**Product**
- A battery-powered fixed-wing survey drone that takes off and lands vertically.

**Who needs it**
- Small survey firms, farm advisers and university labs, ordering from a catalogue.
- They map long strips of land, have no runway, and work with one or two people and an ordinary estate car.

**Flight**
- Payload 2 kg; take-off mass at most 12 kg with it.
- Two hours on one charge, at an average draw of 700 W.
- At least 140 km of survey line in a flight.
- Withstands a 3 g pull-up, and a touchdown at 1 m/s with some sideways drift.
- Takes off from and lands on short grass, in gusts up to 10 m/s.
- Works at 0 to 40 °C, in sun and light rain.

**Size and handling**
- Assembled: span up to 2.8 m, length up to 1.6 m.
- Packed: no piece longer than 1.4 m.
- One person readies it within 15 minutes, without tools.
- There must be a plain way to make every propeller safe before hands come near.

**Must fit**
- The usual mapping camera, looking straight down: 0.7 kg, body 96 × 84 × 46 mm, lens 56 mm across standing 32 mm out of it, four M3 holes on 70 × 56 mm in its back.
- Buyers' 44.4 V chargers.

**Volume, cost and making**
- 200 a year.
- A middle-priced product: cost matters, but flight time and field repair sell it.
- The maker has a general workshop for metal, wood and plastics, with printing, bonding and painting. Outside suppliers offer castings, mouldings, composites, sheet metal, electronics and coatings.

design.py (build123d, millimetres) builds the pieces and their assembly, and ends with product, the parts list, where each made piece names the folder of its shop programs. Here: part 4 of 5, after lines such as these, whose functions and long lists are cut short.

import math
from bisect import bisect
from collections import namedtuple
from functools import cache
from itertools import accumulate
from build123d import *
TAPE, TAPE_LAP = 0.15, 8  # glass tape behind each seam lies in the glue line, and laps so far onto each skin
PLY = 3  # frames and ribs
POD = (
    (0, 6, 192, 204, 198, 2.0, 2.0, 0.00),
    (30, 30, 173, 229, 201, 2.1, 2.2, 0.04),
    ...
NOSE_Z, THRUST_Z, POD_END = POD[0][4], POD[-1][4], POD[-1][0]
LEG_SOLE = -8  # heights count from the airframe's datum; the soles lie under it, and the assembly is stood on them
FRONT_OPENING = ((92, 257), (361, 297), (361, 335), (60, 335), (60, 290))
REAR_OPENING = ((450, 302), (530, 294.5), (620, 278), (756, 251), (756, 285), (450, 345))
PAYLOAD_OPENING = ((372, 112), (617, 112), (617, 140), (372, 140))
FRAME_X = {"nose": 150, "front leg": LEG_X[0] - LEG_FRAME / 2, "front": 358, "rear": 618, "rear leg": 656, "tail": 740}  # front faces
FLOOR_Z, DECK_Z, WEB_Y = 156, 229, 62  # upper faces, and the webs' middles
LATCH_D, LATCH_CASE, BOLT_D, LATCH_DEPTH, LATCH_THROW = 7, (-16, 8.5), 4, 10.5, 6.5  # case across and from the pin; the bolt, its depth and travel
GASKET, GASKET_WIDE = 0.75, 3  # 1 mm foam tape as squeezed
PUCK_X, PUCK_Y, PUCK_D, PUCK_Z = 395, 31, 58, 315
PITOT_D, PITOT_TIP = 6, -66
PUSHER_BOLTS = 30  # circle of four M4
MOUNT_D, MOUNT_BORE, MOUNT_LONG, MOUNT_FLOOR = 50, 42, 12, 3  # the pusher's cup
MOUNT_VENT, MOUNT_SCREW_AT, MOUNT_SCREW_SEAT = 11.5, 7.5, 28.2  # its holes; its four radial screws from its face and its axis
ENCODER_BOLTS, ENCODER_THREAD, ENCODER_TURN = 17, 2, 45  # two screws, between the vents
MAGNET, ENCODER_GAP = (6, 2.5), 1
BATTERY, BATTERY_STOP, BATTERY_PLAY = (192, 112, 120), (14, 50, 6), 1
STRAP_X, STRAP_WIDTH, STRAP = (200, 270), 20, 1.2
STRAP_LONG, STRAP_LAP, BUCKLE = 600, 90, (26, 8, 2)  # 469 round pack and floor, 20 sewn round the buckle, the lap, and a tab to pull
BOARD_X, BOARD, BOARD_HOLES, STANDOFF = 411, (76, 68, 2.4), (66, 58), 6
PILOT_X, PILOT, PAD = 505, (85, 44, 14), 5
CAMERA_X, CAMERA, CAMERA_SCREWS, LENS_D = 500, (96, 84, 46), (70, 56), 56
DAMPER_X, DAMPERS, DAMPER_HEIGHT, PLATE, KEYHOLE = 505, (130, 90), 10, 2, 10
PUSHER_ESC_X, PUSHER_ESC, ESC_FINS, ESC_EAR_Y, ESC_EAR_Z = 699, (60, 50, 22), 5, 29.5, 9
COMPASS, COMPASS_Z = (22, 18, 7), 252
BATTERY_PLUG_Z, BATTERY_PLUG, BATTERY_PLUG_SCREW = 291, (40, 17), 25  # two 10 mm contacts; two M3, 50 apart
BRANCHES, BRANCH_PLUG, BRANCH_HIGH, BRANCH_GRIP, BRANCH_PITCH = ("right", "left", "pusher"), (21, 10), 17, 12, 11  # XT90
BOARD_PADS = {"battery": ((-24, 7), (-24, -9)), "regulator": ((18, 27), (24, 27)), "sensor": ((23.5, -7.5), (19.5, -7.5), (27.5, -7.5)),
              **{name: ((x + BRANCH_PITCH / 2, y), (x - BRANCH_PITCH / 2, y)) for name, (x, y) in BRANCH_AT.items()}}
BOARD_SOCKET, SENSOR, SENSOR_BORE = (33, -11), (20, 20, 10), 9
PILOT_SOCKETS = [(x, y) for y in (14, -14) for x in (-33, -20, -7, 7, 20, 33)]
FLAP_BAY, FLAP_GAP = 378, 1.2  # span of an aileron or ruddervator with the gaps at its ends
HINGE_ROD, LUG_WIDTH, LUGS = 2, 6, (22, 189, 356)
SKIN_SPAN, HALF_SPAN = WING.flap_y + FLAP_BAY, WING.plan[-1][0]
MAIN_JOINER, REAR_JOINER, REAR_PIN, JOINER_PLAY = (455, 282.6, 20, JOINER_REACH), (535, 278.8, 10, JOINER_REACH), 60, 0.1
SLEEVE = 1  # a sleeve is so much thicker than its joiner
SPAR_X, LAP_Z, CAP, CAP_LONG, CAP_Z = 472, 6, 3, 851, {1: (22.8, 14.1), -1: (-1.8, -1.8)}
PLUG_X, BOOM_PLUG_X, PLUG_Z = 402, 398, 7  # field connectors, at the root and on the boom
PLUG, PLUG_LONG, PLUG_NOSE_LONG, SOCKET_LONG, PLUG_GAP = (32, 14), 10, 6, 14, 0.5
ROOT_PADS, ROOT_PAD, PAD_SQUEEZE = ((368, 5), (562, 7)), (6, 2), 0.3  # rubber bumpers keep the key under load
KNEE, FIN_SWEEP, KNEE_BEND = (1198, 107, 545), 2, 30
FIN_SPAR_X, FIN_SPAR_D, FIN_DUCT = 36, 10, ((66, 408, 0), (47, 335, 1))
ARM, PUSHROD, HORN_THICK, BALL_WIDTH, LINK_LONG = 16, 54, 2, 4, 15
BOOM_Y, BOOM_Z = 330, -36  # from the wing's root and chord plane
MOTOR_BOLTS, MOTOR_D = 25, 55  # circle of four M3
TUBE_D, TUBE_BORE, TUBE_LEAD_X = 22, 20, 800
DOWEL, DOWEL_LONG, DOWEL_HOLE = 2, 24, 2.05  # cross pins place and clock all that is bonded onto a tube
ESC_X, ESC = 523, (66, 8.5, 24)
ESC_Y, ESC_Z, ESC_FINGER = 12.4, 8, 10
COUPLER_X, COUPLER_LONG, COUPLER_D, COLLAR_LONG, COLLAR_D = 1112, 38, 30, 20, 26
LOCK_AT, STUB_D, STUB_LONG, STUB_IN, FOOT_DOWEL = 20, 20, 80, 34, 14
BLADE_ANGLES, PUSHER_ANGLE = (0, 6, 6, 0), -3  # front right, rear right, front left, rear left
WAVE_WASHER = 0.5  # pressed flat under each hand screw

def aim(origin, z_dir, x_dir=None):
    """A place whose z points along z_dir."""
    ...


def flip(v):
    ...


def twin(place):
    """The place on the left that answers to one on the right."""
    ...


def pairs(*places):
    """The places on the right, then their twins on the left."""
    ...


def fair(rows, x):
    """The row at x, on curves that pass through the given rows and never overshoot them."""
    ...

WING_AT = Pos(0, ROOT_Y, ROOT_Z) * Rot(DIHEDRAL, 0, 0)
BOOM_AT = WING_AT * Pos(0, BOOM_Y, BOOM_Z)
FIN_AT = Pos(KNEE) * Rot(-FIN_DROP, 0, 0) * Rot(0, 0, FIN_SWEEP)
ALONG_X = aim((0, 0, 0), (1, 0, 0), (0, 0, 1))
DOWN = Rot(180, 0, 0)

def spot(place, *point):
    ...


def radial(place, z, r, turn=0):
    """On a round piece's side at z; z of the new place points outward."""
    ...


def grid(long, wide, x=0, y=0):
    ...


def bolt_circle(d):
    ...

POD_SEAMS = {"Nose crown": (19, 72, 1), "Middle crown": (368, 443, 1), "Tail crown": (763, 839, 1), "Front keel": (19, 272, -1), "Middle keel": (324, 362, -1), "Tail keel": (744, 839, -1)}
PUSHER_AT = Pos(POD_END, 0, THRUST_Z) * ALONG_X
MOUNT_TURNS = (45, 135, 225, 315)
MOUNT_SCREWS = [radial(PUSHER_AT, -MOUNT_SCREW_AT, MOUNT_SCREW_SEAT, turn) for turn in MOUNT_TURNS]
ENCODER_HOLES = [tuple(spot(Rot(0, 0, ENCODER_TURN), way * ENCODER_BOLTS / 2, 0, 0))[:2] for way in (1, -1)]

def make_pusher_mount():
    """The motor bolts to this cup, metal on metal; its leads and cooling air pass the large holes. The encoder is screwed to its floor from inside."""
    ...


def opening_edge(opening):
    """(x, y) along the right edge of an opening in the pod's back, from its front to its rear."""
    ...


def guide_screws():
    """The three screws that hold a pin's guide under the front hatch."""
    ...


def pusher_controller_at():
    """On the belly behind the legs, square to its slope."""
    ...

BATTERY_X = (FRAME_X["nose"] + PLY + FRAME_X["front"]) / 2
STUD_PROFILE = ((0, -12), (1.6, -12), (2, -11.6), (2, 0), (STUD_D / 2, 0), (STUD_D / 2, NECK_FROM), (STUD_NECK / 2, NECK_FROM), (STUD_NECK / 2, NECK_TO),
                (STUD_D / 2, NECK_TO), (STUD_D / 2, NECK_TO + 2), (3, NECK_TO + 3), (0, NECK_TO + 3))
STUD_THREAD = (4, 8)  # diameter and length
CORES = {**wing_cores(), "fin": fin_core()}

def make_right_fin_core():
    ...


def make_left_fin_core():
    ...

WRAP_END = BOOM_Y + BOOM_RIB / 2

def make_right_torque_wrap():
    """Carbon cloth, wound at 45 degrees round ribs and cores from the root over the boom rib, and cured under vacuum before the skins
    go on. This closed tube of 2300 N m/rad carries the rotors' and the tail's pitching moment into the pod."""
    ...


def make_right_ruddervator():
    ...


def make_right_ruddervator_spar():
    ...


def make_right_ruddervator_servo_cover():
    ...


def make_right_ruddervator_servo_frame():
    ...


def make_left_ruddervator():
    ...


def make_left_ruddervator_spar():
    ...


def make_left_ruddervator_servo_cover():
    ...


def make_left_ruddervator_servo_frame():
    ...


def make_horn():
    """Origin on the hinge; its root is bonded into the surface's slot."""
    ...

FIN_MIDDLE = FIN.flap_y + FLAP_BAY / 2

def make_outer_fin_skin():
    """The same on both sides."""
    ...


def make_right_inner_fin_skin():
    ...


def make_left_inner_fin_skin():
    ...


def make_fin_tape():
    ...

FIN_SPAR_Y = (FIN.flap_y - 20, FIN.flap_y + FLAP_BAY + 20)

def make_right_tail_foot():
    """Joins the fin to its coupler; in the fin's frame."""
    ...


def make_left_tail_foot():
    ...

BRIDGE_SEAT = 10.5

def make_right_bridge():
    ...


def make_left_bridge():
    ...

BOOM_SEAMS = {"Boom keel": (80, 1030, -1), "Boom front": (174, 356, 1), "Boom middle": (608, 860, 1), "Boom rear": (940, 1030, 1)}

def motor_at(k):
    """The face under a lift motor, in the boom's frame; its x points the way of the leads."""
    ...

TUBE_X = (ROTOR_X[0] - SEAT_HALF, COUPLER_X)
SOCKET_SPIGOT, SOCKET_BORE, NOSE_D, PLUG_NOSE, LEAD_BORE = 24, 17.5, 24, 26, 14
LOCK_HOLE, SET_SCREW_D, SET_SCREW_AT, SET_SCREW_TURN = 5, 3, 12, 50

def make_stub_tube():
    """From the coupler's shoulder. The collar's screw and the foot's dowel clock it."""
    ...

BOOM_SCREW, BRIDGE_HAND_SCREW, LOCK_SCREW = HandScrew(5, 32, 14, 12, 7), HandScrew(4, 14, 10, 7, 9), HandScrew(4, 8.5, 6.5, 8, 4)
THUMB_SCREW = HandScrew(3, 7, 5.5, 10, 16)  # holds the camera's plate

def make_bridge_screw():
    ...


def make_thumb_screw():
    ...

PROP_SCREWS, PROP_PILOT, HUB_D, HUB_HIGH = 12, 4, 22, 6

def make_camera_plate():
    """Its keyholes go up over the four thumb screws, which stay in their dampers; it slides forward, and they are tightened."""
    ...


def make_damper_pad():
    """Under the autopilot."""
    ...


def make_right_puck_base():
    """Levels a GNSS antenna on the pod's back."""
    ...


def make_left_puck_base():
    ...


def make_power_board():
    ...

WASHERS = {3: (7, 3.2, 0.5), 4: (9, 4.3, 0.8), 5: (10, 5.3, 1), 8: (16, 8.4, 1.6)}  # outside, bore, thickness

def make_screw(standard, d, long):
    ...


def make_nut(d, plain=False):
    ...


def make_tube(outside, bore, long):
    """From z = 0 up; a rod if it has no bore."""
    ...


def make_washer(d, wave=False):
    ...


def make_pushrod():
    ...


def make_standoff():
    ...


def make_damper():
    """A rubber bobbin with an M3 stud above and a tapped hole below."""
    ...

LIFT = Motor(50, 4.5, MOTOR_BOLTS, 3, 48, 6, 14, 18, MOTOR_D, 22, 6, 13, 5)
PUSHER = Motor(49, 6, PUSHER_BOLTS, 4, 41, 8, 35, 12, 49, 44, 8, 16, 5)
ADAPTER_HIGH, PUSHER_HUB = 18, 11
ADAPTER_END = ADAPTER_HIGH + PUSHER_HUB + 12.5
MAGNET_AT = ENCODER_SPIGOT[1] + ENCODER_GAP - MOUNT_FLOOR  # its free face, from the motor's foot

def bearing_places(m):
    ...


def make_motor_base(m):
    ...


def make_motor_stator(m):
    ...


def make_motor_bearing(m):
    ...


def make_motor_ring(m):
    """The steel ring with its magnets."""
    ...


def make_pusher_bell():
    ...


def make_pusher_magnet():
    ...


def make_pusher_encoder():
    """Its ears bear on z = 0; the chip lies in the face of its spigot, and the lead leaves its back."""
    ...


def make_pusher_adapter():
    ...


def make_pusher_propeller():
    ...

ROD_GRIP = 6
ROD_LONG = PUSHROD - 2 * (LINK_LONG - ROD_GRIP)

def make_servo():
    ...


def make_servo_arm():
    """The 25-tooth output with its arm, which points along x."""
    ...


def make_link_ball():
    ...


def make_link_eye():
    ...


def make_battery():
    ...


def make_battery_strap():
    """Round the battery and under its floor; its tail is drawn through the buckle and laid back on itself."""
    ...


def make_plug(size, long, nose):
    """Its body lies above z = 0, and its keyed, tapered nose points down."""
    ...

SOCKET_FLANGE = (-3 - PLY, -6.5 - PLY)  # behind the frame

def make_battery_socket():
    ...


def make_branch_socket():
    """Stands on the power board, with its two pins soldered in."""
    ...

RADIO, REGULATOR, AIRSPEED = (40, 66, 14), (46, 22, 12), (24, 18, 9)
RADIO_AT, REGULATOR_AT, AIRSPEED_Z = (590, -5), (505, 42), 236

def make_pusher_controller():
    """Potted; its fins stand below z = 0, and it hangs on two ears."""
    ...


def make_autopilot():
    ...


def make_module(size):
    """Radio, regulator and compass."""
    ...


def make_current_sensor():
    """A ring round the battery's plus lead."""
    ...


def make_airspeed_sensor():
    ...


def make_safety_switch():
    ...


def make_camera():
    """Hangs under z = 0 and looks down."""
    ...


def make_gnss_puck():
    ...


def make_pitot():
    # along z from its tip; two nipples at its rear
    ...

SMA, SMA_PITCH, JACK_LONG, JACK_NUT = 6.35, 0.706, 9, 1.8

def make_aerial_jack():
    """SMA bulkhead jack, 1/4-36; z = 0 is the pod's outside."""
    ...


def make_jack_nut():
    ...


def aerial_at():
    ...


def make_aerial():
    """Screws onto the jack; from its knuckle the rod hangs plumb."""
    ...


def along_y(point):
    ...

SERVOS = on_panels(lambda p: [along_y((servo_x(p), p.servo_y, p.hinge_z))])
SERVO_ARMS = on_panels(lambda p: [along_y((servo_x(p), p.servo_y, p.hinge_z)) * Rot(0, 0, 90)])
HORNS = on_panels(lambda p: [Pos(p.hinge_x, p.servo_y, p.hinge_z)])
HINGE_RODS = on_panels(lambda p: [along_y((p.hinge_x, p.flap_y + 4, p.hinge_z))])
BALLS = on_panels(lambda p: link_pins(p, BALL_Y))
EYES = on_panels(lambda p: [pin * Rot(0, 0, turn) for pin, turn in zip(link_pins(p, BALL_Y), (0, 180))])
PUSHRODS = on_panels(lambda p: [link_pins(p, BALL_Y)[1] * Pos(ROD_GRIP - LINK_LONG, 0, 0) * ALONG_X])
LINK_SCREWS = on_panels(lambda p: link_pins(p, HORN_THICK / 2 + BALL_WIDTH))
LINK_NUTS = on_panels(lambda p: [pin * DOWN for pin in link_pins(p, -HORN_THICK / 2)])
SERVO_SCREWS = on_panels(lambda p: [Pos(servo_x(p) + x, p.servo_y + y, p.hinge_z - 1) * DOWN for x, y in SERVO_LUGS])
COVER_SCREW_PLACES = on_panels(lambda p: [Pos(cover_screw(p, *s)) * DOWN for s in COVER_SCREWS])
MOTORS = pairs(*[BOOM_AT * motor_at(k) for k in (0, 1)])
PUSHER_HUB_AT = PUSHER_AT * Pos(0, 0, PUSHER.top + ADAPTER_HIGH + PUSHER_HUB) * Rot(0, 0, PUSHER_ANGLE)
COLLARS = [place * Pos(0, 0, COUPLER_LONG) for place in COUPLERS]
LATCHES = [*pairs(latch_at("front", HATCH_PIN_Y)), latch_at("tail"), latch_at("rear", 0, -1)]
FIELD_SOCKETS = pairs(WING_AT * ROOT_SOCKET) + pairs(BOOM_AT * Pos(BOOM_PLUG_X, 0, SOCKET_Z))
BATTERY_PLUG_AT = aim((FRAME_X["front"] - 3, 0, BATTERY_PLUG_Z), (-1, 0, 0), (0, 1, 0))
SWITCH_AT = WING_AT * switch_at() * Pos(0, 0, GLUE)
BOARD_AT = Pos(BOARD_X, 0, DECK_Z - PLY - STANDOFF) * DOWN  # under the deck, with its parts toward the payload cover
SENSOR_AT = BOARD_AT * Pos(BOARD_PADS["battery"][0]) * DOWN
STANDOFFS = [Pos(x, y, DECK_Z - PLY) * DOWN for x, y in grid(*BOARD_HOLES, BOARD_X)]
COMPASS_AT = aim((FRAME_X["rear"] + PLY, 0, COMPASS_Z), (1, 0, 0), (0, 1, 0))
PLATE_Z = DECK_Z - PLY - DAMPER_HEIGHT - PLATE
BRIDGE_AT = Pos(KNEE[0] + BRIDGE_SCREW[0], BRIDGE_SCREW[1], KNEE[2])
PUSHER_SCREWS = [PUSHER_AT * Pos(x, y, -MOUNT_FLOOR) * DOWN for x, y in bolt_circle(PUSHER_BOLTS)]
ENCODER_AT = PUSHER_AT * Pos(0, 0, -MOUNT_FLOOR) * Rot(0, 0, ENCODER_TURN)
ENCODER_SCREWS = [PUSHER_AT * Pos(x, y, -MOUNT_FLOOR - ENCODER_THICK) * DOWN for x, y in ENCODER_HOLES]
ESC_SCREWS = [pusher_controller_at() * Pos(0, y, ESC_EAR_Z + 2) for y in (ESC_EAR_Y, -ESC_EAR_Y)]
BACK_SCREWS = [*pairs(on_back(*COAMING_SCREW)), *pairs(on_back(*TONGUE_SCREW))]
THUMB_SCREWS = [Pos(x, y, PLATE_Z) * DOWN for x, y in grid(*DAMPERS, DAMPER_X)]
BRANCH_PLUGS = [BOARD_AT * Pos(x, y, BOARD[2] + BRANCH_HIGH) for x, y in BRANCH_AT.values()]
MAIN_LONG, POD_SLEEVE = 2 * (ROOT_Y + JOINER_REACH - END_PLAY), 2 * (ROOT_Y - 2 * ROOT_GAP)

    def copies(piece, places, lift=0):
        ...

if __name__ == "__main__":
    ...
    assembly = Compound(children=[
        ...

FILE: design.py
        *copies(make_stub_tube(), COLLARS),  # Stub tube
        FIN_AT * make_right_tail_foot(),  # Right tail foot-1
        twin(FIN_AT) * make_left_tail_foot(),  # Left tail foot-1
        Pos(KNEE) * make_right_bridge(),  # Right bridge-1
        twin(Pos(KNEE)) * make_left_bridge(),  # Left bridge-1
        BRIDGE_AT * Pos(0, 0, BRIDGE_SEAT + WAVE_WASHER) * make_bridge_screw(),  # Bridge screw-1
        *copies(make_outer_fin_skin(), [FIN_AT, twin(FIN_AT * Pos(0, 2 * FIN_MIDDLE, 0))]),  # Outer fin skin
        FIN_AT * make_right_inner_fin_skin(),  # Right inner fin skin-1
        twin(FIN_AT) * make_left_inner_fin_skin(),  # Left inner fin skin-1
        *copies(make_fin_tape(), [FIN_AT, twin(FIN_AT * Pos(0, 2 * FIN_MIDDLE, 0))]),  # Fin tape
        FIN_AT * make_right_fin_core(),  # Right fin core-1
        twin(FIN_AT) * make_left_fin_core(),  # Left fin core-1
        *copies(make_tube(FIN_SPAR_D, FIN_SPAR_D - 1, FIN_SPAR_Y[1] - FIN_SPAR_Y[0]), pairs(FIN_AT * along_y((FIN_SPAR_X, FIN_SPAR_Y[0], 0)))),  # Fin spar
        FIN_AT * make_right_ruddervator(),  # Right ruddervator-1
        FIN_AT * make_right_ruddervator_spar(),  # Right ruddervator spar-1
        FIN_AT * make_right_ruddervator_servo_frame(),  # Right ruddervator servo frame-1
        FIN_AT * make_right_ruddervator_servo_cover(),  # Right ruddervator servo cover-1
        twin(FIN_AT) * make_left_ruddervator(),  # Left ruddervator-1
        twin(FIN_AT) * make_left_ruddervator_spar(),  # Left ruddervator spar-1
        twin(FIN_AT) * make_left_ruddervator_servo_frame(),  # Left ruddervator servo frame-1
        twin(FIN_AT) * make_left_ruddervator_servo_cover(),  # Left ruddervator servo cover-1

        *copies(make_tube(HINGE_ROD, 0, FLAP_BAY - 8), HINGE_RODS),  # Hinge rod
        *copies(make_horn(), HORNS),  # Horn
        *copies(make_servo(), SERVOS),  # Servo
        *copies(make_servo_arm(), SERVO_ARMS),  # Servo arm
        *copies(make_link_ball(), BALLS),  # Link ball
        *copies(make_link_eye(), EYES),  # Link eye
        *copies(make_pushrod(), PUSHRODS),  # Pushrod
        *copies(make_nut(2, plain=True), [eye * Pos(LINK_LONG, 0, 0) * ALONG_X for eye in EYES]),  # Jam nut
        *copies(make_screw("ISO4762", 2, 10), LINK_SCREWS),  # Link screw
        *copies(make_nut(2), LINK_NUTS),  # Link nut
        *copies(make_screw("TAPPING", 2.2, 6.5), SERVO_SCREWS + COVER_SCREW_PLACES + pairs(*guide_screws()) + ESC_SCREWS + BACK_SCREWS),  # Tapping screw

        PUSHER_AT * make_motor_base(PUSHER),  # Pusher base-1
        PUSHER_AT * make_motor_stator(PUSHER),  # Pusher stator-1
        *copies(make_motor_bearing(PUSHER), [PUSHER_AT * Pos(0, 0, z) for z in bearing_places(PUSHER)]),  # Pusher bearing
        PUSHER_AT * make_motor_ring(PUSHER),  # Pusher ring-1
        PUSHER_AT * make_pusher_bell(),  # Pusher bell-1
        PUSHER_AT * Pos(0, 0, MAGNET_AT) * make_pusher_magnet(),  # Pusher magnet-1
        PUSHER_AT * Pos(0, 0, PUSHER.top) * Rot(0, 0, PUSHER_ANGLE) * make_pusher_adapter(),  # Pusher adapter-1
        PUSHER_HUB_AT * DOWN * make_pusher_propeller(),  # Pusher propeller-1
        PUSHER_HUB_AT * make_washer(8),  # Pusher washer-1
        PUSHER_HUB_AT * Pos(0, 0, WASHERS[8][2]) * make_nut(8),  # Pusher nut-1
        PUSHER_AT * make_pusher_mount(),  # Pusher mount-1
        *copies(make_screw("ISO4762", 4, 8), PUSHER_SCREWS),  # Pusher screw
        ENCODER_AT * make_pusher_encoder(),  # Pusher encoder-1
        *copies(make_screw("ISO4762", ENCODER_THREAD, 5), ENCODER_SCREWS),  # Encoder screw
        *copies(make_screw("ISO7380", 3, 8), MOUNT_SCREWS),  # Mount screw
        pusher_controller_at() * make_pusher_controller(),  # Pusher controller-1

        Pos(BATTERY_X, 0, FLOOR_Z) * make_battery(),  # Battery-1
        *copies(make_battery_strap(), [Pos(x, 0, FLOOR_Z) for x in STRAP_X]),  # Battery strap
        BATTERY_PLUG_AT * make_battery_socket(),  # Battery socket-1
        *copies(make_screw("ISO7380", 3, 6), [BATTERY_PLUG_AT * Pos(way * BATTERY_PLUG_SCREW, 0, SOCKET_FLANGE[0]) for way in (1, -1)], PLY),  # Socket screw
        BATTERY_PLUG_AT * make_plug(BATTERY_PLUG, 20, 12),  # Battery plug-1
        BOARD_AT * make_power_board(),  # Power board-1
        SENSOR_AT * make_current_sensor(),  # Current sensor-1
        *copies(make_branch_socket(), BRANCH_PLUGS),  # Branch socket
        *copies(make_plug(BRANCH_PLUG, BRANCH_GRIP, 9), BRANCH_PLUGS),  # Branch plug
        *copies(make_standoff(), STANDOFFS),  # Standoff
        *copies(make_damper(), [Pos(x, y, DECK_Z - PLY) for x, y in grid(*DAMPERS, DAMPER_X)]),  # Damper
        *copies(make_nut(3), [Pos(x, y, DECK_Z) for x, y in grid(*BOARD_HOLES, BOARD_X) + grid(*DAMPERS, DAMPER_X)]),  # M3 nut
        *copies(make_screw("ISO7380", 3, 6), STANDOFFS, STANDOFF + BOARD[2]),  # Board screw
        *copies(make_screw("ISO7380", 3, 6), [Pos(x, y, PLATE_Z + PLATE) for x, y in grid(*CAMERA_SCREWS, CAMERA_X)]),  # Camera screw
        *copies(make_washer(3, wave=True), THUMB_SCREWS),  # Thumb washer
        *copies(make_thumb_screw(), THUMB_SCREWS, WAVE_WASHER),  # Thumb screw
        Pos(CAMERA_X, 0, PLATE_Z) * make_camera_plate(),  # Camera plate-1
        Pos(CAMERA_X, 0, PLATE_Z) * make_camera(),  # Camera-1
        *copies(make_damper_pad(), [Pos(x, y, DECK_Z) for x, y in grid(66, 30, PILOT_X)]),  # Damper pad
        Pos(PILOT_X, 0, DECK_Z + PAD) * make_autopilot(),  # Autopilot-1
        Pos(*RADIO_AT, DECK_Z) * make_module(RADIO),  # Radio-1
        Pos(*REGULATOR_AT, DECK_Z) * make_module(REGULATOR),  # Regulator-1
        COMPASS_AT * make_module(COMPASS),  # Compass-1
        aim((FRAME_X["nose"], 0, AIRSPEED_Z), (-1, 0, 0), (0, 1, 0)) * make_airspeed_sensor(),  # Airspeed sensor-1
        SWITCH_AT * make_safety_switch(),  # Safety switch-1
        make_right_puck_base(),  # Right puck base-1
        make_left_puck_base(),  # Left puck base-1
        *copies(make_gnss_puck(), pairs(Pos(PUCK_X, PUCK_Y, PUCK_Z))),  # GNSS antenna
        Pos(PITOT_TIP, 0, NOSE_Z) * ALONG_X * make_pitot(),  # Pitot-1
        aerial_at() * make_aerial_jack(),  # Aerial jack-1
        aerial_at() * Pos(0, 0, 0.03) * make_jack_nut(),  # Jack nut-1

        aerial_at() * make_aerial(),  # Aerial-1
    ])
    assembly.move(Pos(0, 0, -LEG_SOLE))

    # ------------------------------------------------------------ pieces
    GREY, BLACK = "#c9cacc paint", "black anodised"
    HANDS = ("Right", "Left")

    def listed(v):
        return [round(c, 5) for c in v]

    def standing(point, digits=5):
        """Where a point of the airframe lies over the floor."""
        return [round(c, digits) for c in Vector(point) - Vector(0, 0, LEG_SOLE)]

    def made(material, finish, *names):
        return {name: {"folder": name.lower().replace(" ", "_"), "material": material, "finish": finish} for name in names}

    def handed(*names):
        return [f"{hand} {name}" for name in names for hand in HANDS]

    def bought(what, finish, material, grams, *threads, **more):
        return {"bought": what, "finish": finish, "material": material, "grams": grams, **({"threads": list(threads)} if threads else {}), **more}

    def thread(d, start, end, male=False, pitch=None):
        return {"male": male, "d": d, "pitch": pitch or {2: 0.4, 3: 0.5, 4: 0.7, 5: 0.8, 8: 1.25}[d], "from": list(start), "to": list(end)}

    def carbon(outside, bore, long, kind="tube"):
        what = f"carbon fibre {kind} {outside:g} x {bore:g} x {long:g}" if bore else f"carbon fibre rod {outside:g} x {long:g}"
        return bought(what, "black plastic", "carbon fibre", round(math.pi / 4 * (outside ** 2 - bore ** 2) * long * 1.55e-3, 1))

    def sleeve(joiner, long):
        return carbon(joiner[2] + SLEEVE, joiner[2] + JOINER_PLAY, long, "braided tube")

    def tape(long):
        return bought(f"glass fibre tape {2 * TAPE_LAP} wide, {long} long, laid in resin", "white plastic", "glass fibre", round(2 * TAPE_LAP * TAPE * long * 1.8e-3, 1), flexible=True)

    LIFT_MOTOR, PUSHER_MOTOR = "brushless outrunner motor 4808, 260 rpm/V, 12S, 40 A peak", "brushless outrunner motor 4127, 230 rpm/V, 12S, 60 A peak"
    SERVO, BALL_LINK, LATCH = "thin wing servo 10 mm, 7.4 V, metal gears 300:1, 0.75 N m", "ball link M2", "spring-loaded hatch latch, 4 mm bolt"
    pieces = {
        **made("ASA", GREY, *handed("pod half", "upper skin", "lower skin", "inner fin skin"), "Outer fin skin", "Starboard boom half", "Port boom half"),
        **made("PA12", GREY, "Nose bush", "Firewall", "Front hatch", "Rear hatch", "Payload cover", "Front leg block", "Rear leg block", "Front coaming", "Rear coaming", "Controller tray",
               *handed("root fairing", "wing tip", "boom rib", "aileron", "ruddervator", "aileron spar", "ruddervator spar", "aileron servo cover", "ruddervator servo cover",
                       "front seat", "rear seat", "saddle", "tail foot", "bridge", "pin guide")),
        **made("PA12", "black plastic", "Hatch tongue", "Plug carrier", *handed("aileron servo frame", "ruddervator servo frame", "puck base")),
        **made("plywood", "plywood", "Nose frame", "Front frame", "Rear frame", "Tail frame", "Front leg frame", "Rear leg frame", "Battery floor", "Avionics deck",
               "Root web", "Root rib", "Aileron rib", "Inner spar web", "Outer spar web"),
        **made("aluminium 7075-T6", GREY, "Leg"),
        **made("aluminium 7075-T6", "aluminium", "Boom screw", "Thumb screw"),
        **made("aluminium 6061-T6", GREY, "Motor plate"),
        **made("aluminium 6061-T6", BLACK, "Coupler socket", "Coupler plug", "Prop plate", "Camera plate", "Horn", "Pusher mount", "Socket keeper"),
        **made("stainless steel 303", "stainless steel", "Bridge screw", "Lock screw", "Wing stud"),
        **made("acetal (POM)", "black plastic", "Wing key"),
        **made("foam", "black foam", "Damper pad", "Battery stop"),
        **made("foam", "#e6d9a8 plastic", *handed(*[f"{name} core" for name in CORES])),
        **made("FR4", "green plastic", "Power board"),
        "Main joiner": carbon(MAIN_JOINER[2], MAIN_JOINER[2] - 2, MAIN_LONG), "Rear joiner": carbon(REAR_JOINER[2], REAR_JOINER[2] - 2, REAR_PIN + REAR_JOINER[3]),
        "Main sleeve": sleeve(MAIN_JOINER, MAIN_JOINER[3]), "Centre sleeve": sleeve(MAIN_JOINER, POD_SLEEVE), "Rear sleeve": sleeve(REAR_JOINER, POD_SLEEVE),
        "Spar cap": bought(f"carbon fibre square rod {CAP} x {CAP} x {CAP_LONG}", "black plastic", "carbon fibre", round(CAP * CAP * CAP_LONG * 1.55e-3, 1)),
        "Fin spar": carbon(FIN_SPAR_D, FIN_SPAR_D - 1, FIN_SPAR_Y[1] - FIN_SPAR_Y[0]),
        "Boom tube": carbon(TUBE_D, TUBE_BORE, TUBE_X[1] - TUBE_X[0]),  # tubes come cut, drilled and slotted to the drawing
        "Stub tube": carbon(STUB_D, STUB_D - 2, STUB_LONG), "Hinge rod": carbon(HINGE_ROD, 0, FLAP_BAY - 8),
        **{f"{name} tape": tape(x1 - x0) for name, (x0, x1, _) in {**POD_SEAMS, **BOOM_SEAMS}.items()},
        **dict.fromkeys(handed("nose tape"), tape(round(SKIN_SPAN - WRAP_END - 1))), "Fin tape": tape(FLAP_BAY),
        **dict.fromkeys(handed("torque wrap"), bought("carbon fibre cloth 125 g/m2, biaxial at 45 degrees, laid in resin", "black plastic", "carbon fibre",
                                                      round(make_right_torque_wrap().volume * 1.5e-3), flexible=True)),
        **{f"{name} gasket": bought(f"self-adhesive EPDM foam tape {GASKET_WIDE} x 1, {name.lower()} hatch", "black foam", "foam", 0.5) for name in ("Front", "Rear")},
        "Latch case": bought(LATCH, "black plastic", "PA6", 1), "Hatch pin": bought(LATCH, "stainless steel", "stainless steel", 3),
        # Screws without a lock nut or a wave washer go in with medium threadlocker, except the tapping screws.
        **{name: {"bought": what} for name, what in {
            "M3 insert": "INSERT M3x4", "M4 insert": "INSERT M4x8", "M5 insert": "INSERT M5x8", "Leg screw": "ISO7380 M4x12", "Stud washer": "ISO7089 M4",
            "Stud nut": "ISO10511 M4", "Motor screw": "ISO7380 M3x6", "Plate screw": "ISO7380 M3x6", "Prop screw": "ISO7380 M3x12", "Collar screw": "ISO7380 M3x6",
            "Pushrod": f"ROD M2x{ROD_LONG}", "Dowel": f"ISO2338 {DOWEL}x{DOWEL_LONG}", "Root bumper": "FOOT {}x{}".format(*ROOT_PAD),
            "Link screw": "ISO4762 M2x10", "Link nut": "ISO10511 M2", "Jam nut": "ISO4032 M2", "Tapping screw": "TAPPING 2.2x6.5",
            "Keeper screw": "TAPPING 2.2x6.5", "Plug screw": "TAPPING 2.2x6.5", "Pusher washer": "ISO7089 M8", "Pusher nut": "ISO7040 M8",
            "Pusher screw": "ISO4762 M4x8", "Encoder screw": "ISO4762 M2x5", "Mount screw": "ISO7380 M3x8", "M3 nut": "ISO10511 M3", "Board screw": "ISO7380 M3x6", "Camera screw": "ISO7380 M3x6",
            "Socket screw": "ISO7380 M3x6", "Thumb washer": "DIN137 M3", "Tail washer": "DIN137 M4", "Boom washer": "DIN137 M5"}.items()},
        "Lift motor base": bought(LIFT_MOTOR, BLACK, "aluminium", 26, *[thread(3, (x, y, 0), (x, y, LIFT.base)) for x, y in bolt_circle(MOTOR_BOLTS)]),
        "Lift motor stator": bought(LIFT_MOTOR, "copper", "copper", 108),
        "Lift motor bearing": bought(LIFT_MOTOR, "steel", "steel", 3),
        "Lift motor ring": bought(LIFT_MOTOR, "blackened steel", "steel", 40),
        "Lift motor bell": bought(LIFT_MOTOR, "aluminium", "aluminium", 32, *[thread(3, (0, y, LIFT.top), (0, y, LIFT.top - 5.5)) for y in (PROP_SCREWS / 2, -PROP_SCREWS / 2)]),
        "Pusher base": bought(PUSHER_MOTOR, BLACK, "aluminium", 36, *[thread(4, (x, y, 0), (x, y, PUSHER.base)) for x, y in bolt_circle(PUSHER_BOLTS)]),
        "Pusher stator": bought(PUSHER_MOTOR, "copper", "copper", 205),
        "Pusher bearing": bought(PUSHER_MOTOR, "steel", "steel", 4),
        "Pusher ring": bought(PUSHER_MOTOR, "blackened steel", "steel", 98),
        "Pusher bell": bought(PUSHER_MOTOR, BLACK, "aluminium", 42),
        "Pusher adapter": bought(PUSHER_MOTOR, "aluminium", "aluminium", 16, thread(8, (0, 0, ADAPTER_HIGH + PUSHER_HUB - 2), (0, 0, ADAPTER_END), True)),
        "Pusher magnet": bought("diametral sensor magnet {} x {}, N35SH, nickel plated".format(*MAGNET), "steel", "steel", 0.5),
        "Pusher encoder": bought("magnetic angle encoder, absolute, 12 bit, 5 V, 30000 rpm, potted in an aluminium case", BLACK, "aluminium", 2),
        "Anticlockwise propeller": bought("carbon propeller 16 x 5.4 CCW", "#2c2c2e plastic", "carbon fibre", 30),
        "Clockwise propeller": bought("carbon propeller 16 x 5.4 CW", "#2c2c2e plastic", "carbon fibre", 30),
        "Pusher propeller": bought("composite pusher propeller 15 x 10, with two drive pin holes", "#4a4a48 plastic", "PA6-GF30", 48),
        "Lift controller": bought("brushless speed controller 12S 60 A with heat sink", "aluminium", "aluminium", 45),
        "Pusher controller": bought("potted brushless speed controller 12S 115 A with heat sink, CAN, encoder input and propeller parking only under a live drive signal", BLACK, "aluminium", 125),
        "Servo": bought(SERVO, BLACK, "aluminium", 24),
        "Servo arm": bought(SERVO, BLACK, "aluminium", 3),
        "Link ball": bought(BALL_LINK, "brass", "brass", 0.3),
        "Link eye": bought(BALL_LINK, "black plastic", "PA6", 0.3, thread(2, (LINK_LONG, 0, 0), (LINK_LONG - ROD_GRIP - 1.5, 0, 0))),
        "Battery": bought("lithium battery pack 12S 44.4 V 33 Ah with protection circuit, thermistor and 250 A fuse", "#30343c plastic", "lithium cells", 4500),
        "Battery strap": bought(f"hook-and-loop battery strap {STRAP_WIDTH} x {STRAP_LONG} with buckle", "black fabric", "fabric", 13, flexible=True),
        "Battery socket": bought("panel socket 250 A with two 10 mm contacts", "black plastic", "PA6", 30,
                                 *[thread(3, *[(way * BATTERY_PLUG_SCREW, 0, z) for z in SOCKET_FLANGE]) for way in (1, -1)]),
        "Battery plug": bought("anti-spark plug 250 A with two 10 mm contacts", "black plastic", "PA6", 28),
        "Branch socket": bought("XT90 board socket 90 A", "yellow plastic", "PA6", 7.5),
        "Branch plug": bought("XT90 plug 90 A", "yellow plastic", "PA6", 7.5),
        "Field socket": bought("blind-mating socket for a floating mount, 2 x 100 A and 8 signal contacts", "black plastic", "PA6", 11),
        "Field plug": bought("blind-mating panel plug, 2 x 100 A and 8 signal contacts", "black plastic", "PA6", 11),
        "Tail socket": bought("round socket, 3 concentric contacts 5 A", "black plastic", "PA6", 3),
        "Tail plug": bought("round plug, 3 concentric contacts 5 A", "black plastic", "PA6", 2),
        "Standoff": bought("brass hex spacer M3 x 6, male-female", "brass", "brass", 1.5, thread(3, (0, 0, 0), (0, 0, -8), True), thread(3, (0, 0, STANDOFF), (0, 0, 1))),
        "Damper": bought("vibration mount 10 x 10 M3, male-female", "black rubber", "rubber NR", 2.5, thread(3, (0, 0, 0), (0, 0, 8), True),
                         thread(3, (0, 0, -DAMPER_HEIGHT), (0, 0, 5 - DAMPER_HEIGHT))),
        "Camera": bought("mapping camera 12 V 8 W", "black plastic", "aluminium", 700, *[thread(3, (x, y, 0), (x, y, -6)) for x, y in grid(*CAMERA_SCREWS)]),
        "Autopilot": bought("autopilot 5 V 3 W with inertial sensors, barometers and buzzer", "dark grey plastic", "aluminium", 60),
        "Radio": bought("control and video link radio 12 V 6 W", "aluminium", "aluminium", 70),
        "Regulator": bought("dual step-down regulator 12S to 7.4 V 8 A and 12 V 3 A", "blue plastic", "aluminium", 35),
        "Airspeed sensor": bought("digital airspeed sensor 5 V", "black plastic", "ABS", 6),
        "Compass": bought("three-axis magnetometer compass 5 V", "black plastic", "ABS", 5),
        "Current sensor": bought("Hall current sensor 5 V, measures 250 A, 9 mm aperture", "black plastic", "ABS", 8),
        "Safety switch": bought("sealed safety push switch 8 mm", "red plastic", "ABS", 3),
        "GNSS antenna": bought("GNSS antenna and receiver puck 5 V, self-adhesive", "#1c1c1e plastic", "ABS", 38),
        "Pitot": bought("pitot-static probe 6 mm", "aluminium", "aluminium", 6),
        "Aerial jack": bought("SMA bulkhead jack", "brass", "brass", 3, thread(SMA, (0, 0, 0), (0, 0, JACK_LONG), True, SMA_PITCH)),
        "Jack nut": bought("SMA panel nut 1/4-36", "brass", "brass", 0.4, thread(SMA, (0, 0, 0), (0, 0, JACK_NUT), False, SMA_PITCH)),
        "Aerial": bought("hinged rod antenna 2.4 GHz, SMA", "black plastic", "TPE", 12, thread(SMA, (0, 0, JACK_NUT + 0.3), (0, 0, JACK_LONG + 0.5), False, SMA_PITCH)),
    }
    for name, s in {"Boom screw": BOOM_SCREW, "Bridge screw": BRIDGE_HAND_SCREW, "Lock screw": LOCK_SCREW, "Thumb screw": THUMB_SCREW}.items():
        pieces[name]["threads"] = [thread(s.d, (0, 0, -s.long), (0, 0, s.thread - s.long), True)]
    pieces["Wing stud"]["threads"] = [thread(STUD_THREAD[0], (0, 0, STUD_PROFILE[0][1]), (0, 0, STUD_PROFILE[0][1] + STUD_THREAD[1]), True)]
    pieces["Pusher mount"]["threads"] = [thread(3, *[listed(radial(Location(), -MOUNT_SCREW_AT, d / 2, turn).position) for d in (MOUNT_D, MOUNT_BORE)]) for turn in MOUNT_TURNS]
    pieces["Pusher mount"]["threads"] += [thread(ENCODER_THREAD, listed((x, y, -MOUNT_FLOOR)), listed((x, y, 0))) for x, y in ENCODER_HOLES]
    pieces["Coupler plug"]["threads"] = [thread(LOCK_SCREW.d, *[(d / 2, 0, LOCK_AT - COUPLER_LONG) for d in (NOSE_D, LEAD_BORE)]),
                                         thread(SET_SCREW_D, *[listed(radial(Location(), SET_SCREW_AT, d / 2, SET_SCREW_TURN).position) for d in (COLLAR_D, STUB_D)])]

    # ------------------------------------------------------------ bodies, joints, joins and the order of assembly
    bodies, joints, stops, loops, drives, joins = {"frame": []}, [], [], [], [], []
    X, Y, Z = Vector(1, 0, 0), Vector(0, 1, 0), Vector(0, 0, 1)

    def way(place, axis=Z):
        return (place * Pos(axis)).position - place.position

    def some(name, k, each=1):
        """The copies of the k-th set."""
        return [f"{name}-{k * each + i + 1}" for i in range(each)]

    def put(names, side=None, travel=30, **more):
        return {"put": [names] if isinstance(names, str) else names, **({"from": listed(side), "travel": travel} if side else {}), **more}

    def group(name, *steps_):
        return {"group": name, "steps": list(steps_)}

    def join(how, one, *others):
        joins.extend([one, other, how] for other in others)

    def hinge(name, on, moves, place, members, span=None):
        bodies[moves] = members
        joints.append({"name": name, "type": "hinge", "on": on, "moves": moves, "at": standing(place.position), "axis": listed(way(place)),
                       **({"range": [-span, span]} if span else {})})

    def control(k, hand, surface, span, frame_at):
        """One control surface with its servo: what is built aside, and the steps that fit servo and linkage."""
        name, (servo, arm, horn, rod, pin) = f"{hand} {surface}", (f"{n}-{k + 1}" for n in ("Servo", "Servo arm", "Horn", "Pushrod", "Hinge rod"))
        balls, eyes, screws, nuts, jams = (some(n, k, 2) for n in ("Link ball", "Link eye", "Link screw", "Link nut", "Jam nut"))
        axis, down, aft = way(SERVOS[k]), -way(frame_at), way(frame_at, X)
        hinge(f"{name} servo".lower(), "frame", f"{name} arm".lower(), SERVOS[k], [arm, balls[0], screws[0], nuts[0]], span)
        hinge(f"{name} link".lower(), f"{name} arm".lower(), f"{name} pushrod".lower(), BALLS[2 * k], [rod, *eyes, *jams])
        hinge(name.lower(), "frame", name.lower(), HINGE_RODS[k] * Pos(0, 0, LUGS[1] - 4), [f"{name}-1", pin, horn, balls[1], screws[1], nuts[1]], span)
        loops.append({"between": [f"{name} pushrod".lower(), name.lower()], "at": standing(BALLS[2 * k + 1].position), "axis": listed(axis)})
        drives.append({"joint": f"{name} servo".lower(), "by": [servo, arm], "rated": 0.5, "peak": 0.75, "speed": 450, "brake": False})
        join("glue", f"{name}-1", pin, horn)
        aside = [group(name, put(f"{name}-1"), put(horn, down), put(f"{name} spar-1", -aft), put(pin, axis, 380)),
                 group(f"{name} link", put(rod), put(jams[0], -aft), put(jams[1], aft), put([eyes[0], balls[0]], -aft), put([eyes[1], balls[1]], aft))]
        fitting = [put([servo, arm], down), put(some("Tapping screw", k, 2), down), put(f"{name} servo cover-1", down),
                   put([f"Tapping screw-{9 + 4 * k + i}" for i in range(4)], down), put(f"@{name} link", down), put(screws, axis, 12), put(nuts, -axis, 6)]
        return aside, fitting

    def lift_rotor(k, propeller_copy):
        """One lift motor: what is built aside, the steps that put it on its seat, and those that fit its propeller."""
        name, up = f"{('front', 'rear')[k % 2]} {HANDS[k // 2].lower()} rotor", way(MOTORS[k])
        base, stator, ring_, bell_, plate = (f"{n}-{k + 1}" for n in ("Lift motor base", "Lift motor stator", "Lift motor ring", "Lift motor bell", "Prop plate"))
        hinge(name, "frame", name, MOTORS[k] * Pos(0, 0, 3), [bell_, ring_, propeller_copy, plate, *some("Prop screw", k, 2)])
        drives.append({"joint": name, "by": [stator, ring_], "rated": 0.9, "peak": 1.45, "speed": 51000, "brake": False})
        return (group(name, put([base, stator, ring_, bell_, *some("Lift motor bearing", k, 2)]), put(f"Motor plate-{k + 1}", -up), put(some("Motor screw", k, 4), -up)),
                [put(some("M3 insert", k, 4), up), put(f"@{name}", up), put(some("Plate screw", k, 4), up, 40)],
                [put(propeller_copy, up), put(plate, up), put(some("Prop screw", k, 2), up)])

    def floating_socket(k):
        return [put(names, way(FIELD_SOCKETS[k])) for names in (f"Field socket-{k + 1}", f"Socket keeper-{k + 1}", some("Keeper screw", k, 2))]

    order, wings_on, booms_on, propellers = [], [], [], []
    for k, hand in enumerate(HANDS):
        n, wing_at, fin_at = k + 1, pairs(WING_AT)[k], pairs(FIN_AT)[k]
        across_ = Y * (1 - 2 * k)
        up, out = way(wing_at), way(wing_at, across_)
        own = lambda name: f"{hand} {name}-1"

        # wing; its leads are drawn in by cords once it is closed, and the two plugs are screwed in last
        root, closing = f"Root rib-{n}", f"Aileron rib-{n}"
        ribs, webs, caps = [root, own("boom rib"), closing], [f"Inner spar web-{n}", f"Outer spar web-{n}"], some("Spar cap", k, 2)
        cores, wrap = [own(f"{name} core") for name in CORES if name != "fin"], own("torque wrap")
        aside, fitting = control(2 * k, hand, "aileron", 20, wing_at)
        order += [*aside, group(f"{hand} wing's underside", put(own("lower skin")), put(own("aileron servo frame"), up)), group(
            f"{hand} wing", put(webs[0]), put(root, up), put(own("boom rib"), out), put(webs[1], out), put(closing, up), put(caps[0], up), put(caps[1], -up),
            put(f"Main sleeve-{n}", -across_, 360), put(f"Rear joiner-{n}", -across_, 360),
            put(f"Wing stud-{n}", -out), put(f"Stud washer-{n}", out), put(f"Stud nut-{n}", out), put(f"Plug carrier-{n}", out),
            put(cores, up, 40), put(wrap, in_place="wound"), put(own("nose tape"), -X), put(f"@{hand} wing's underside", -up), put(f"@{hand} aileron", up), put(own("wing tip"), up),
            put(own("upper skin"), up, 40), put(f"Field plug-{n}", -out), put(some("Plug screw", k, 2), -out), put(f"Field plug-{n + 2}", -up), put(some("Plug screw", k + 2, 2), -up), *fitting,
            *[put("Safety switch-1", way(SWITCH_AT), 16)] * (k == 0))]
        for skin in (own("upper skin"), own("lower skin")):
            join("glue", skin, wrap, closing, webs[1], *cores[2:], own("nose tape"), own("aileron spar"), own("wing tip"))
        join("glue", own("lower skin"), own("upper skin"), own("aileron servo frame"))
        join("glue", wrap, *ribs[:2], webs[0], *cores[:2])
        join("glue", own("nose tape"), closing, cores[2], cores[4])
        join("glue", f"Main sleeve-{n}", *ribs[:2], cores[0])
        join("glue", f"Rear joiner-{n}", *ribs[:2], cores[1])
        join("glue", webs[0], *ribs[:2], *caps)
        join("glue", webs[1], *ribs[1:], *caps, cores[2], cores[4])
        for cap in caps:
            join("glue", cap, *ribs)
        join("glue", own("boom rib"), *cores[:4])
        join("glue", closing, *cores[2:])
        join("glue", root, f"Plug carrier-{n}")

        # boom; its shells are bonded to seats and saddle with an elastic adhesive, which lets them grow along the carbon tube
        front_motor, front, front_prop = lift_rotor(2 * k, ("Anticlockwise propeller-1", "Clockwise propeller-2")[k])
        rear_motor, rear, rear_prop = lift_rotor(2 * k + 1, ("Clockwise propeller-1", "Anticlockwise propeller-2")[k])
        side, controllers, halves = way(wing_at, Y), some("Lift controller", k, 2), [f"Starboard boom half-{n}", f"Port boom half-{n}"]
        dowels, tapes, fittings = some("Dowel", k, 5), [f"{name} tape-{n}" for name in BOOM_SEAMS], [own("front seat"), own("saddle"), own("rear seat"), f"Coupler socket-{n}"]
        order += [front_motor, rear_motor, group(f"{hand} boom shell", put(halves[1]), put(tapes, side)), group(
            f"{hand} boom", put(f"Boom tube-{n}"), put(own("saddle"), -X, 540), put(own("front seat"), -X, 90), put(own("rear seat"), X, 270), put(f"Coupler socket-{n}", X, 40),
            put(dowels[:4], Y, 40), put(f"Tail socket-{n}", X, 50), put(some("M5 insert", k, 2), up), *floating_socket(k + 2),
            put(f"@{hand} boom shell", -side, 40), put(halves[0], side), put(controllers[0], side), put(controllers[1], -side), *front, *rear)]
        join("glue", f"Boom tube-{n}", *fittings, *dowels[:4])
        join("glue", f"Coupler socket-{n}", f"Tail socket-{n}")
        join("glue", own("saddle"), *controllers)  # adhesive pads; a controller is peeled off and leaves through its window
        join("press", own("saddle"), *some("M5 insert", k, 2))  # all inserts are knurled and melted in, and drawn at their bore's size
        join("press", own("front seat"), *some("M3 insert", 2 * k, 4))
        join("press", own("rear seat"), *some("M3 insert", 2 * k + 1, 4))
        join("glue", *halves)
        for half in halves:
            join("glue", half, *fittings[:3], *tapes)

        # half of the tail
        down_fin, outer = way(fin_at, across_), way(fin_at)
        skins = [f"Outer fin skin-{n}", own("inner fin skin")]
        aside, fitting = control(2 * k + 1, hand, "ruddervator", 25, fin_at)
        order += [*aside, group(f"{hand} fin's inside", put(skins[1]), put(own("ruddervator servo frame"), outer)), group(
            f"{hand} tail", put(own("tail foot")), put(f"Stub tube-{n}", -X, 70), put(dowels[4], Y), put(f"Coupler plug-{n}", -X, 40), put(f"Tail plug-{n}", -X),
            put(f"Collar screw-{n}", way(radial(COLLARS[k], 0, 0, SET_SCREW_TURN))), put(f"Fin spar-{n}", -down_fin, 40), put(own("bridge"), -down_fin, 40),
            put(own("fin core"), outer), put(f"Fin tape-{n}", -way(fin_at, X)), put(f"@{hand} fin's inside", -outer), put(f"@{hand} ruddervator", outer), put(skins[0], outer),
            *fitting, *[put("M4 insert-9", Z)] * (k == 0))]
        for skin in skins:
            join("glue", skin, own("tail foot"), own("bridge"), own("ruddervator spar"), own("fin core"), f"Fin tape-{n}")
        join("glue", f"Fin tape-{n}", own("tail foot"), own("bridge"))
        join("glue", skins[1], skins[0], own("ruddervator servo frame"))
        join("glue", f"Fin spar-{n}", own("tail foot"), own("bridge"), own("fin core"))
        join("glue", f"Stub tube-{n}", own("tail foot"), f"Coupler plug-{n}", dowels[4])
        join("glue", f"Coupler plug-{n}", f"Tail plug-{n}")

        # in the field; both wings go on before either boom
        wings_on += [put(f"@{hand} wing", across_, 370), put(f"Wing key-{n}", up, 40)]
        booms_on += [put(f"@{hand} boom", -up), put(some("Boom washer", k, 2), up), put(some("Boom screw", k, 2), up, 50)]
        propellers += front_prop + rear_prop
        join("snap", f"Wing key-{n}", f"Wing stud-{n}")
        join("glue", own("root fairing"), own("pod half"), "Centre sleeve-1", "Rear sleeve-1", *some("Root bumper", k, 2))
        join("glue", own("pod half"), "Nose frame-1", "Front frame-1", "Rear frame-1", "Tail frame-1", "Firewall-1", "Nose bush-1", "Front leg block-1", "Rear leg block-1",
             "Front leg frame-1", "Rear leg frame-1", "Front coaming-1", "Rear coaming-1", "Controller tray-1", own("puck base"), *[f"{name} tape-1" for name in POD_SEAMS])
        join("glue", own("puck base"), f"GNSS antenna-{n}")
        join("glue", f"Root web-{n}", "Front frame-1", "Rear frame-1", "Avionics deck-1", "Centre sleeve-1", "Rear sleeve-1")
        join("tie", f"Battery strap-{n}", "Battery-1")  # hook-and-loop, drawn tight round the battery and its floor

    # pod
    pusher = ["Pusher bell-1", "Pusher ring-1", "Pusher adapter-1", "Pusher magnet-1"]
    hinge("pusher", "frame", "pusher", PUSHER_AT * Pos(0, 0, 3), [*pusher, "Pusher propeller-1", "Pusher washer-1", "Pusher nut-1"])
    drives.append({"joint": "pusher", "by": ["Pusher stator-1", "Pusher ring-1"], "rated": 1.2, "peak": 2.4, "speed": 48000, "brake": False})
    join("glue", "Pusher bell-1", "Pusher magnet-1")  # with epoxy, in its pocket in the shaft's end
    join("glue", "Right pod half-1", "Left pod half-1")
    join("glue", "Battery floor-1", "Nose frame-1", "Front frame-1", "Front leg block-1", "Front leg frame-1")
    join("glue", "Avionics deck-1", "Front frame-1", "Rear frame-1")
    join("glue", "Front coaming-1", "Front frame-1", "Nose frame-1", "Front gasket-1")
    join("glue", "Rear coaming-1", "Rear frame-1", "Rear leg frame-1", "Tail frame-1", "Rear gasket-1")
    # These units, like the GNSS pucks, stick on adhesive pads and are peeled off to be changed
    join("glue", "Avionics deck-1", "Radio-1", "Regulator-1", *some("Damper pad", 0, 4))
    join("glue", "Autopilot-1", *some("Damper pad", 0, 4))
    join("glue", "Rear frame-1", "Compass-1")
    join("glue", "Nose frame-1", "Airspeed sensor-1")

    join("glue", "Front frame-1", *some("Battery stop", 0, 2))
    join("glue", "Nose frame-1", *some("Battery stop", 1, 2))
    join("glue", "Front leg block-1", "Front leg frame-1", "Front frame-1")
    join("glue", "Rear leg block-1", "Rear leg frame-1", "Rear frame-1")
    join("glue", "Nose bush-1", "Pitot-1")
    join("glue", "Left pod half-1", "Aerial jack-1")  # against turning; its nut clamps it
    join("glue", "Right wing tip-1", "Safety switch-1")
    join("solder", "Power board-1", *some("Branch socket", 0, 3))
    join("glue", "Power board-1", "Current sensor-1")
    for plug in ("Battery plug-1", *some("Branch plug", 0, 3)):
        join("press", plug, plug.replace("plug", "socket"))  # held by its sprung contacts and pulled by hand
    join("press", "Front leg block-1", *some("M4 insert", 0, 4))
    join("press", "Rear leg block-1", *some("M4 insert", 1, 4))
    join("press", "Right bridge-1", "M4 insert-9")

    # Each latch's bolt is drawn back by its pin, and its spring shoots it into a frame.
    for k, (name, carrier) in enumerate({"front right latch": "Right pin guide-1", "front left latch": "Left pin guide-1", "rear latch": "Rear hatch-1", "payload latch": "Payload cover-1"}.items()):
        unit = [f"Latch case-{k + 1}", f"Hatch pin-{k + 1}"]
        bodies[name] = unit[1:]
        joints.append({"name": name, "type": "slide", "on": "frame", "moves": name, "at": standing(LATCHES[k].position), "axis": [-1, 0, 0], "range": [0, LATCH_THROW], "holds_by": unit})
        stops += [{"joint": name, "at": at, "between": unit} for at in (0, LATCH_THROW)]
        join("glue", carrier, unit[0])

    def latch(k):
        return put([f"Latch case-{k + 1}", f"Hatch pin-{k + 1}"], -way(LATCHES[k]))

    def back_screws(*ks):
        return [put(f"Tapping screw-{33 + k}", way(BACK_SCREWS[k])) for k in ks]

    def hooked(name, opening, side):
        """A hatch comes in tilted, tongue first, and is pressed down with its bolts drawn back."""
        x = round(opening_edge(opening)[0][0], 1) if side > 0 else opening[0][0]
        z = lambda dx: fair(POD, x + dx)[2 if side > 0 else 1]
        return put(name, path=[[13, 0, round(z(8) - z(-5), 1)], [0, 0, 70 * side]], turn={"at": standing((x, 0, z(0)), 1), "axis": [0, -side, 0], "angle": 8})

    order += [
        group("tail", put("@Right tail"), put("@Left tail", -Y), put("Tail washer-3", Z), put("Bridge screw-1", Z)),
        group("board", put("Power board-1"), put(some("Branch socket", 0, 3), -Z), put("Current sensor-1", Z)),
        group("deck", put("Avionics deck-1"), put(some("Standoff", 0, 4), -Z), put(some("Damper", 0, 4), -Z), put(some("M3 nut", 0, 8), Z), put(some("Damper pad", 0, 4), Z),
              put(["Autopilot-1", "Radio-1", "Regulator-1"], Z)),
        group("pusher motor", put("Pusher mount-1"), put(["Pusher base-1", "Pusher stator-1", *some("Pusher bearing", 0, 2), *pusher[:-1]], X), put(some("Pusher screw", 0, 4), -X),
              put("Pusher magnet-1", -X), put("Pusher encoder-1", -X), put(some("Encoder screw", 0, 2), -X)),
        group("tray", put("Controller tray-1"), put("Pusher controller-1", way(pusher_controller_at())), put(["Tapping screw-31", "Tapping screw-32"], way(pusher_controller_at()))),
        group("left half", put("Left pod half-1"), put([f"{name} tape-1" for name in POD_SEAMS], Y), put("Aerial jack-1", -way(aerial_at()), 15), put("Jack nut-1", way(aerial_at()), 12),
              put("Nose bush-1", Y), put("Firewall-1", Y, 40), put("@tray", Y, 70)),
        group("camera", put("Camera-1"), put("Camera plate-1", Z), put(some("Camera screw", 0, 4), Z)),
        group("front hatch", put("Front hatch-1"), put(["Right pin guide-1", "Left pin guide-1"], -Z),
              *[put(f"Tapping screw-{25 + i}", way(place)) for i, place in enumerate(pairs(*guide_screws()))], latch(0), latch(1)),
        group("rear hatch", put("Rear hatch-1"), put("Hatch tongue-1", -Z), *back_screws(2, 3), latch(2)),
        group("payload cover", put("Payload cover-1"), latch(3)),
        group("floor", put("Battery floor-1"), put("Front leg frame-1", -Z, 120), put("Front leg block-1", -Z, 50)),
        put("Front frame-1"), put("@floor", -X), put("Nose frame-1", -X), put(some("Battery stop", 0, 2), -X), put(some("Battery stop", 1, 2), X), put("Airspeed sensor-1", -X),
        put("@deck", X), put(some("Root web", 0, 2), X), put("Rear frame-1", X), put("Compass-1", X), put("Rear leg block-1", X), put("Rear leg frame-1", X),
        put(["Front coaming-1", "Rear coaming-1"], Z), put("Tail frame-1", -Z), put(some("M4 insert", 0, 8), -Z),
        put("@left half", -Y, 170), put("Right pod half-1", Y, 110), *back_screws(0, 1), put(["Front gasket-1", "Rear gasket-1"], Z),
        put("Pitot-1", -X, 50), put(["Centre sleeve-1", "Rear sleeve-1"], Y, 230),
        put("Right root fairing-1", Y, 60), put("Left root fairing-1", -Y, 60),
        *[step for k in (0, 1) for step in (put(some("Root bumper", k, 2), way(FIELD_SOCKETS[k])), *floating_socket(k))],
        # the battery's socket and the board that it is wired to go in through the payload bay, and leave that way
        put("Battery socket-1", path=[[40, 0, 0], [0, 0, -190]]), put(some("Socket screw", 0, 2), -X),
        put("@board", -Z, 110), put(some("Board screw", 0, 4), -Z, 110), put(some("Branch plug", 0, 3), -Z, 100),
        put("@pusher motor", X), *[put(f"Mount screw-{i + 1}", way(place)) for i, place in enumerate(MOUNT_SCREWS)],
        put(["Right puck base-1", "Left puck base-1"], Z), put(some("GNSS antenna", 0, 2), Z), put("Aerial-1", way(aerial_at()), 12),
        put(some("Leg", 0, 4), -Z), put(some("Leg screw", 0, 8), -Z),
        put("Main joiner-1", Y, 560), *wings_on, *booms_on, put("@tail", X, 50), put(some("Tail washer", 0, 2), -Y), put(some("Lock screw", 0, 2), -Y),
        *propellers, put("Pusher propeller-1", X), put("Pusher washer-1", X), put("Pusher nut-1", X),
        put("@camera", -Z, 100), put(some("Thumb washer", 0, 4), -Z, 100), put(some("Thumb screw", 0, 4), -Z, 100), hooked("@payload cover", PAYLOAD_OPENING, -1),
        # the straps are threaded through the floor first, and closed over the battery
        put("Battery-1", Z, 170), put(some("Battery strap", 0, 2), in_place="threaded"), put("Battery plug-1", path=[[-14, 0, 0], [0, 0, 50]]),
        hooked("@front hatch", FRONT_OPENING, 1), hooked("@rear hatch", REAR_OPENING, 1),
    ]

    # Rails
    #   44.4 V (50.4 full)  12S pack with its 250 A fuse, 250 A plug, 6 AWG pair through a Hall sensor to the board: 45 A in hover, 90 A in a
    #                       climb, 220 A with all five motors at their peak. Three XT90 plugs on the board feed the two sides
    #                       (80 A each at most) and the pusher (60 A). Pulling the battery's plug cuts every drive.
    #   5 V, 2 A            the power board's step-down converter, between a 2 A fuse and a 2 A resettable one: autopilot, GNSS,
    #                       compass, airspeed sensor.
    #   7.4 V, 8 A          regulator, behind the board's 5 A fuse, by the autopilot's servo rail: four servos of 1.5 A at stall.
    #   12 V, 3 A           regulator: radio 0.5 A, camera 0.7 A.
    # Drives
    #   lift motors         40 A peak; each has a 60 A controller in its boom and three 16 AWG phase leads. A 10 AWG pair and a
    #                       loom run to each side through the root's and the saddle's 100 A plugs, and 14 AWG pairs on to the controllers.
    #   pusher              60 A peak; 115 A controller with its fins in the open under the belly, a 12 AWG pair from the board, three 14 AWG phase leads.
    #                       The encoder in its cup takes 5 V, 20 mA from the controller by one screened lead. At zero throttle the
    #                       controller turns the blades level and holds them there, but only while a drive signal reaches it. The autopilot runs the pusher only above 10 m,
    #                       and starts the last descent once the controller reports it parked.
    #   servos              their own drivers and potentiometers; the aileron's lead leaves the root's plug, the ruddervator's
    #                       leaves the saddle's socket and crosses the plug in the coupler.
    #   No lift motor has an encoder and no motor a brake: the controllers commutate from back-EMF and brake electrically.
    # Inputs of the autopilot
    #   voltage and current from the power board, two GNSS pucks, the compass (240 behind the battery's leads, for heading in hover),
    #   the airspeed sensor on two hoses from the pitot, the radio with its aerial, and the safety switch, which holds all nine
    #   drive signals off until it is pressed, and again from the next press on the ground. The switch sits on the right wing's tip;
    #   its wire takes the eighth signal contact of that root's plug, and runs in the right loom. The autopilot also triggers the camera.
    # Leads are tacked down with silicone at each frame. Servos, motors and controllers plug into theirs, each with a loop of slack
    # that lets it be drawn out of its opening, and the regulator's and the signal leads end in keyed plugs; these loops and small
    # plugs are not drawn
    AWG = {6: 8, 10: 5.4, 12: 4.4, 14: 3.5, 16: 3}
    POLES, PHASES = ("red silicone", "black silicone"), "black silicone"
    LOOM, THIN, BEND = 3, 2, 3.2  # two diameters, and a bend's radius in diameters

    def lead(d, finish, *turns):
        """A cable through the given corners, each of them rounded."""
        points = [Vector(p) for p in turns]
        ways = [(b - a).normalized() for a, b in zip(points, points[1:])]
        through = [(points[0], ways[0])]
        for p, before, after in zip(points[1:], ways, ways[1:]):
            reach = max(BEND * d * math.tan(math.radians(before.get_angle(after)) / 2), 2)
            through += [(p - before * reach, before), (p + after * reach, after)]
        return {"d": d, "finish": finish, "through": [["frame", standing(p, 2), [round(c, 3) for c in v]] for p, v in [*through, (points[-1], ways[-1])]]}

    def both(d, finish, place, *turns):
        """A cable on the right, and its twin on the left."""
        points = [spot(place, *p) for p in turns]
        return [lead(d, finish, *points), lead(d, finish, *map(flip, points))]

    def pad(name, pole, z=BOARD_AT.position.Z - BOARD[2] / 2):
        return *tuple(spot(BOARD_AT, *BOARD_PADS[name][pole], 0))[:2], z

    def on_pusher_controller(x, y, above=0):
        return spot(pusher_controller_at(), x, y, PUSHER_ESC[2] - ESC_FINS + above)

    def port(k, z=DECK_Z + PAD + PILOT[2] - 3):
        x, y = PILOT_SOCKETS[k]
        return PILOT_X + x, y, z

    def from_pilot(k, z, d, *turns):
        return lead(d, "black rubber", port(k), port(k, z), *turns)

    def round_tube(x, angle, r=14.9):
        return x, r * math.cos(math.radians(angle)), r * math.sin(math.radians(angle))

    HERE, ROOT_REAR, BOARD_PORT = Location(), spot(FIELD_SOCKETS[0], 0, 0, -SOCKET_LONG), spot(BOARD_AT, *BOARD_SOCKET, BOARD[2])
    CONTACTS, BOOM_CONTACTS = ((x, x - 10, x + 10) for x in (PLUG_X, BOOM_PLUG_X))  # plus, minus, signals
    ESC_FRONT, ESC_REAR, ESC_LEADS = ESC_X - ESC[0] / 2, ESC_X + ESC[0] / 2, ESC_Y + 2.8
    RADIO_TOP, REGULATOR_TOP, BATTERY_LEADS = DECK_Z + RADIO[2], DECK_Z + REGULATOR[2], FLOOR_Z + BATTERY[2] + 7
    PLUG_END, PAST_DECK = BRANCH_PLUGS[0].position.Z - BRANCH_GRIP, WEB_Y + 10.5
    cables = []
    for pole, colour in enumerate(POLES):
        x, boom_x, y, low = CONTACTS[pole], BOOM_CONTACTS[pole], pad("battery", pole)[1], 6 * pole
        cables += [
            lead(AWG[6], colour, (BATTERY_X - 11, y, BATTERY_LEADS), (295, y, BATTERY_LEADS), (322, y, BATTERY_PLUG_Z), (FRAME_X["front"] - 23, y, BATTERY_PLUG_Z)),
            lead(AWG[6], colour, (373, y, BATTERY_PLUG_Z - BATTERY_PLUG[1] / 2), (373, y, 268), pad("battery", pole, 243), pad("battery", pole)),
            *both(AWG[10], colour, HERE, pad("right", pole, PLUG_END), pad("right", pole, 170), (x, PAST_DECK, 170), (x, PAST_DECK, ROOT_REAR.Z), (x, ROOT_REAR.Y, ROOT_REAR.Z)),
            *both(AWG[10], colour, WING_AT, (x, PLUG_LONG, PLUG_Z), (x, 110, PLUG_Z), (boom_x, 290, 0), (boom_x, BOOM_Y - PLUG[1] / 2, 0)),
            lead(AWG[12], colour, pad("pusher", pole, PLUG_END), pad("pusher", pole, 171), (pad("pusher", pole)[0], 60 + low, 171), (470, 60 + low, 162), (575, 60 + low, 162),
                 (620, 34 + low, 173), on_pusher_controller(-22, 6 + low, 27), on_pusher_controller(-22, 6 + low)),
            lead(THIN, colour, pad("regulator", pole), pad("regulator", pole, 240), (440 + low, 44 - low, 240), (470, 44 - low, 236), (REGULATOR_AT[0] - REGULATOR[0] / 2, 44 - low, 236)),
        ]
        for side in (1, -1):
            cables += both(AWG[14], colour, BOOM_AT, (boom_x, side * PLUG[1] / 2, 16.4), (boom_x + 9 + low, side * (10.6 + 4.2 * pole), 16.4), (452 - 4 * low, side * (10.6 + 4.2 * pole), 16.4),
                           (478 - 3 * low, side * ESC_LEADS, 13.6 - 4.2 * pole), (ESC_FRONT, side * ESC_LEADS, 13.6 - 4.2 * pole))
    for k in (-1, 0, 1):
        outlet = [spot(motor_at(n), 24.5, 3.4 * k * (1 - 2 * n), -1.2) for n in (0, 1)]
        angle = -13 * k
        cables += [
            *both(AWG[16], PHASES, BOOM_AT, (ESC_FRONT, ESC_LEADS, 1.2 - 3.3 * k), round_tube(450, angle, 15.2), round_tube(300, angle), round_tube(255, angle + 45, 15.6),
                  (210, outlet[0].Y, outlet[0].Z), outlet[0]),
            *both(AWG[16], PHASES, BOOM_AT, (ESC_REAR, -ESC_LEADS, 1.2 + 3.3 * k), round_tube(600, angle + 180, 15.2), round_tube(730, angle + 180), round_tube(775, angle + 135, 15.6),
                  (820, outlet[1].Y, outlet[1].Z), outlet[1]),
            lead(AWG[14], PHASES, on_pusher_controller(22, 3.5 * k), on_pusher_controller(22, 3.5 * k, 21), (760, 3.5 * k, 180), (825, 3.5 * k, THRUST_Z - 16.5),
                 (POD_END, 3.5 * k, THRUST_Z - 16.5)),
        ]
    for side in (1, -1):
        cables += both(1.5, "white plastic", BOOM_AT, (BOOM_CONTACTS[2], side * PLUG[1] / 2, 19.3), (BOOM_CONTACTS[2] + 5, side * 10.5, 19.3), (445, side * 12.6, 19.3),
                       (478, side * ESC_LEADS, 17.6), (ESC_FRONT, side * ESC_LEADS, 17.6))
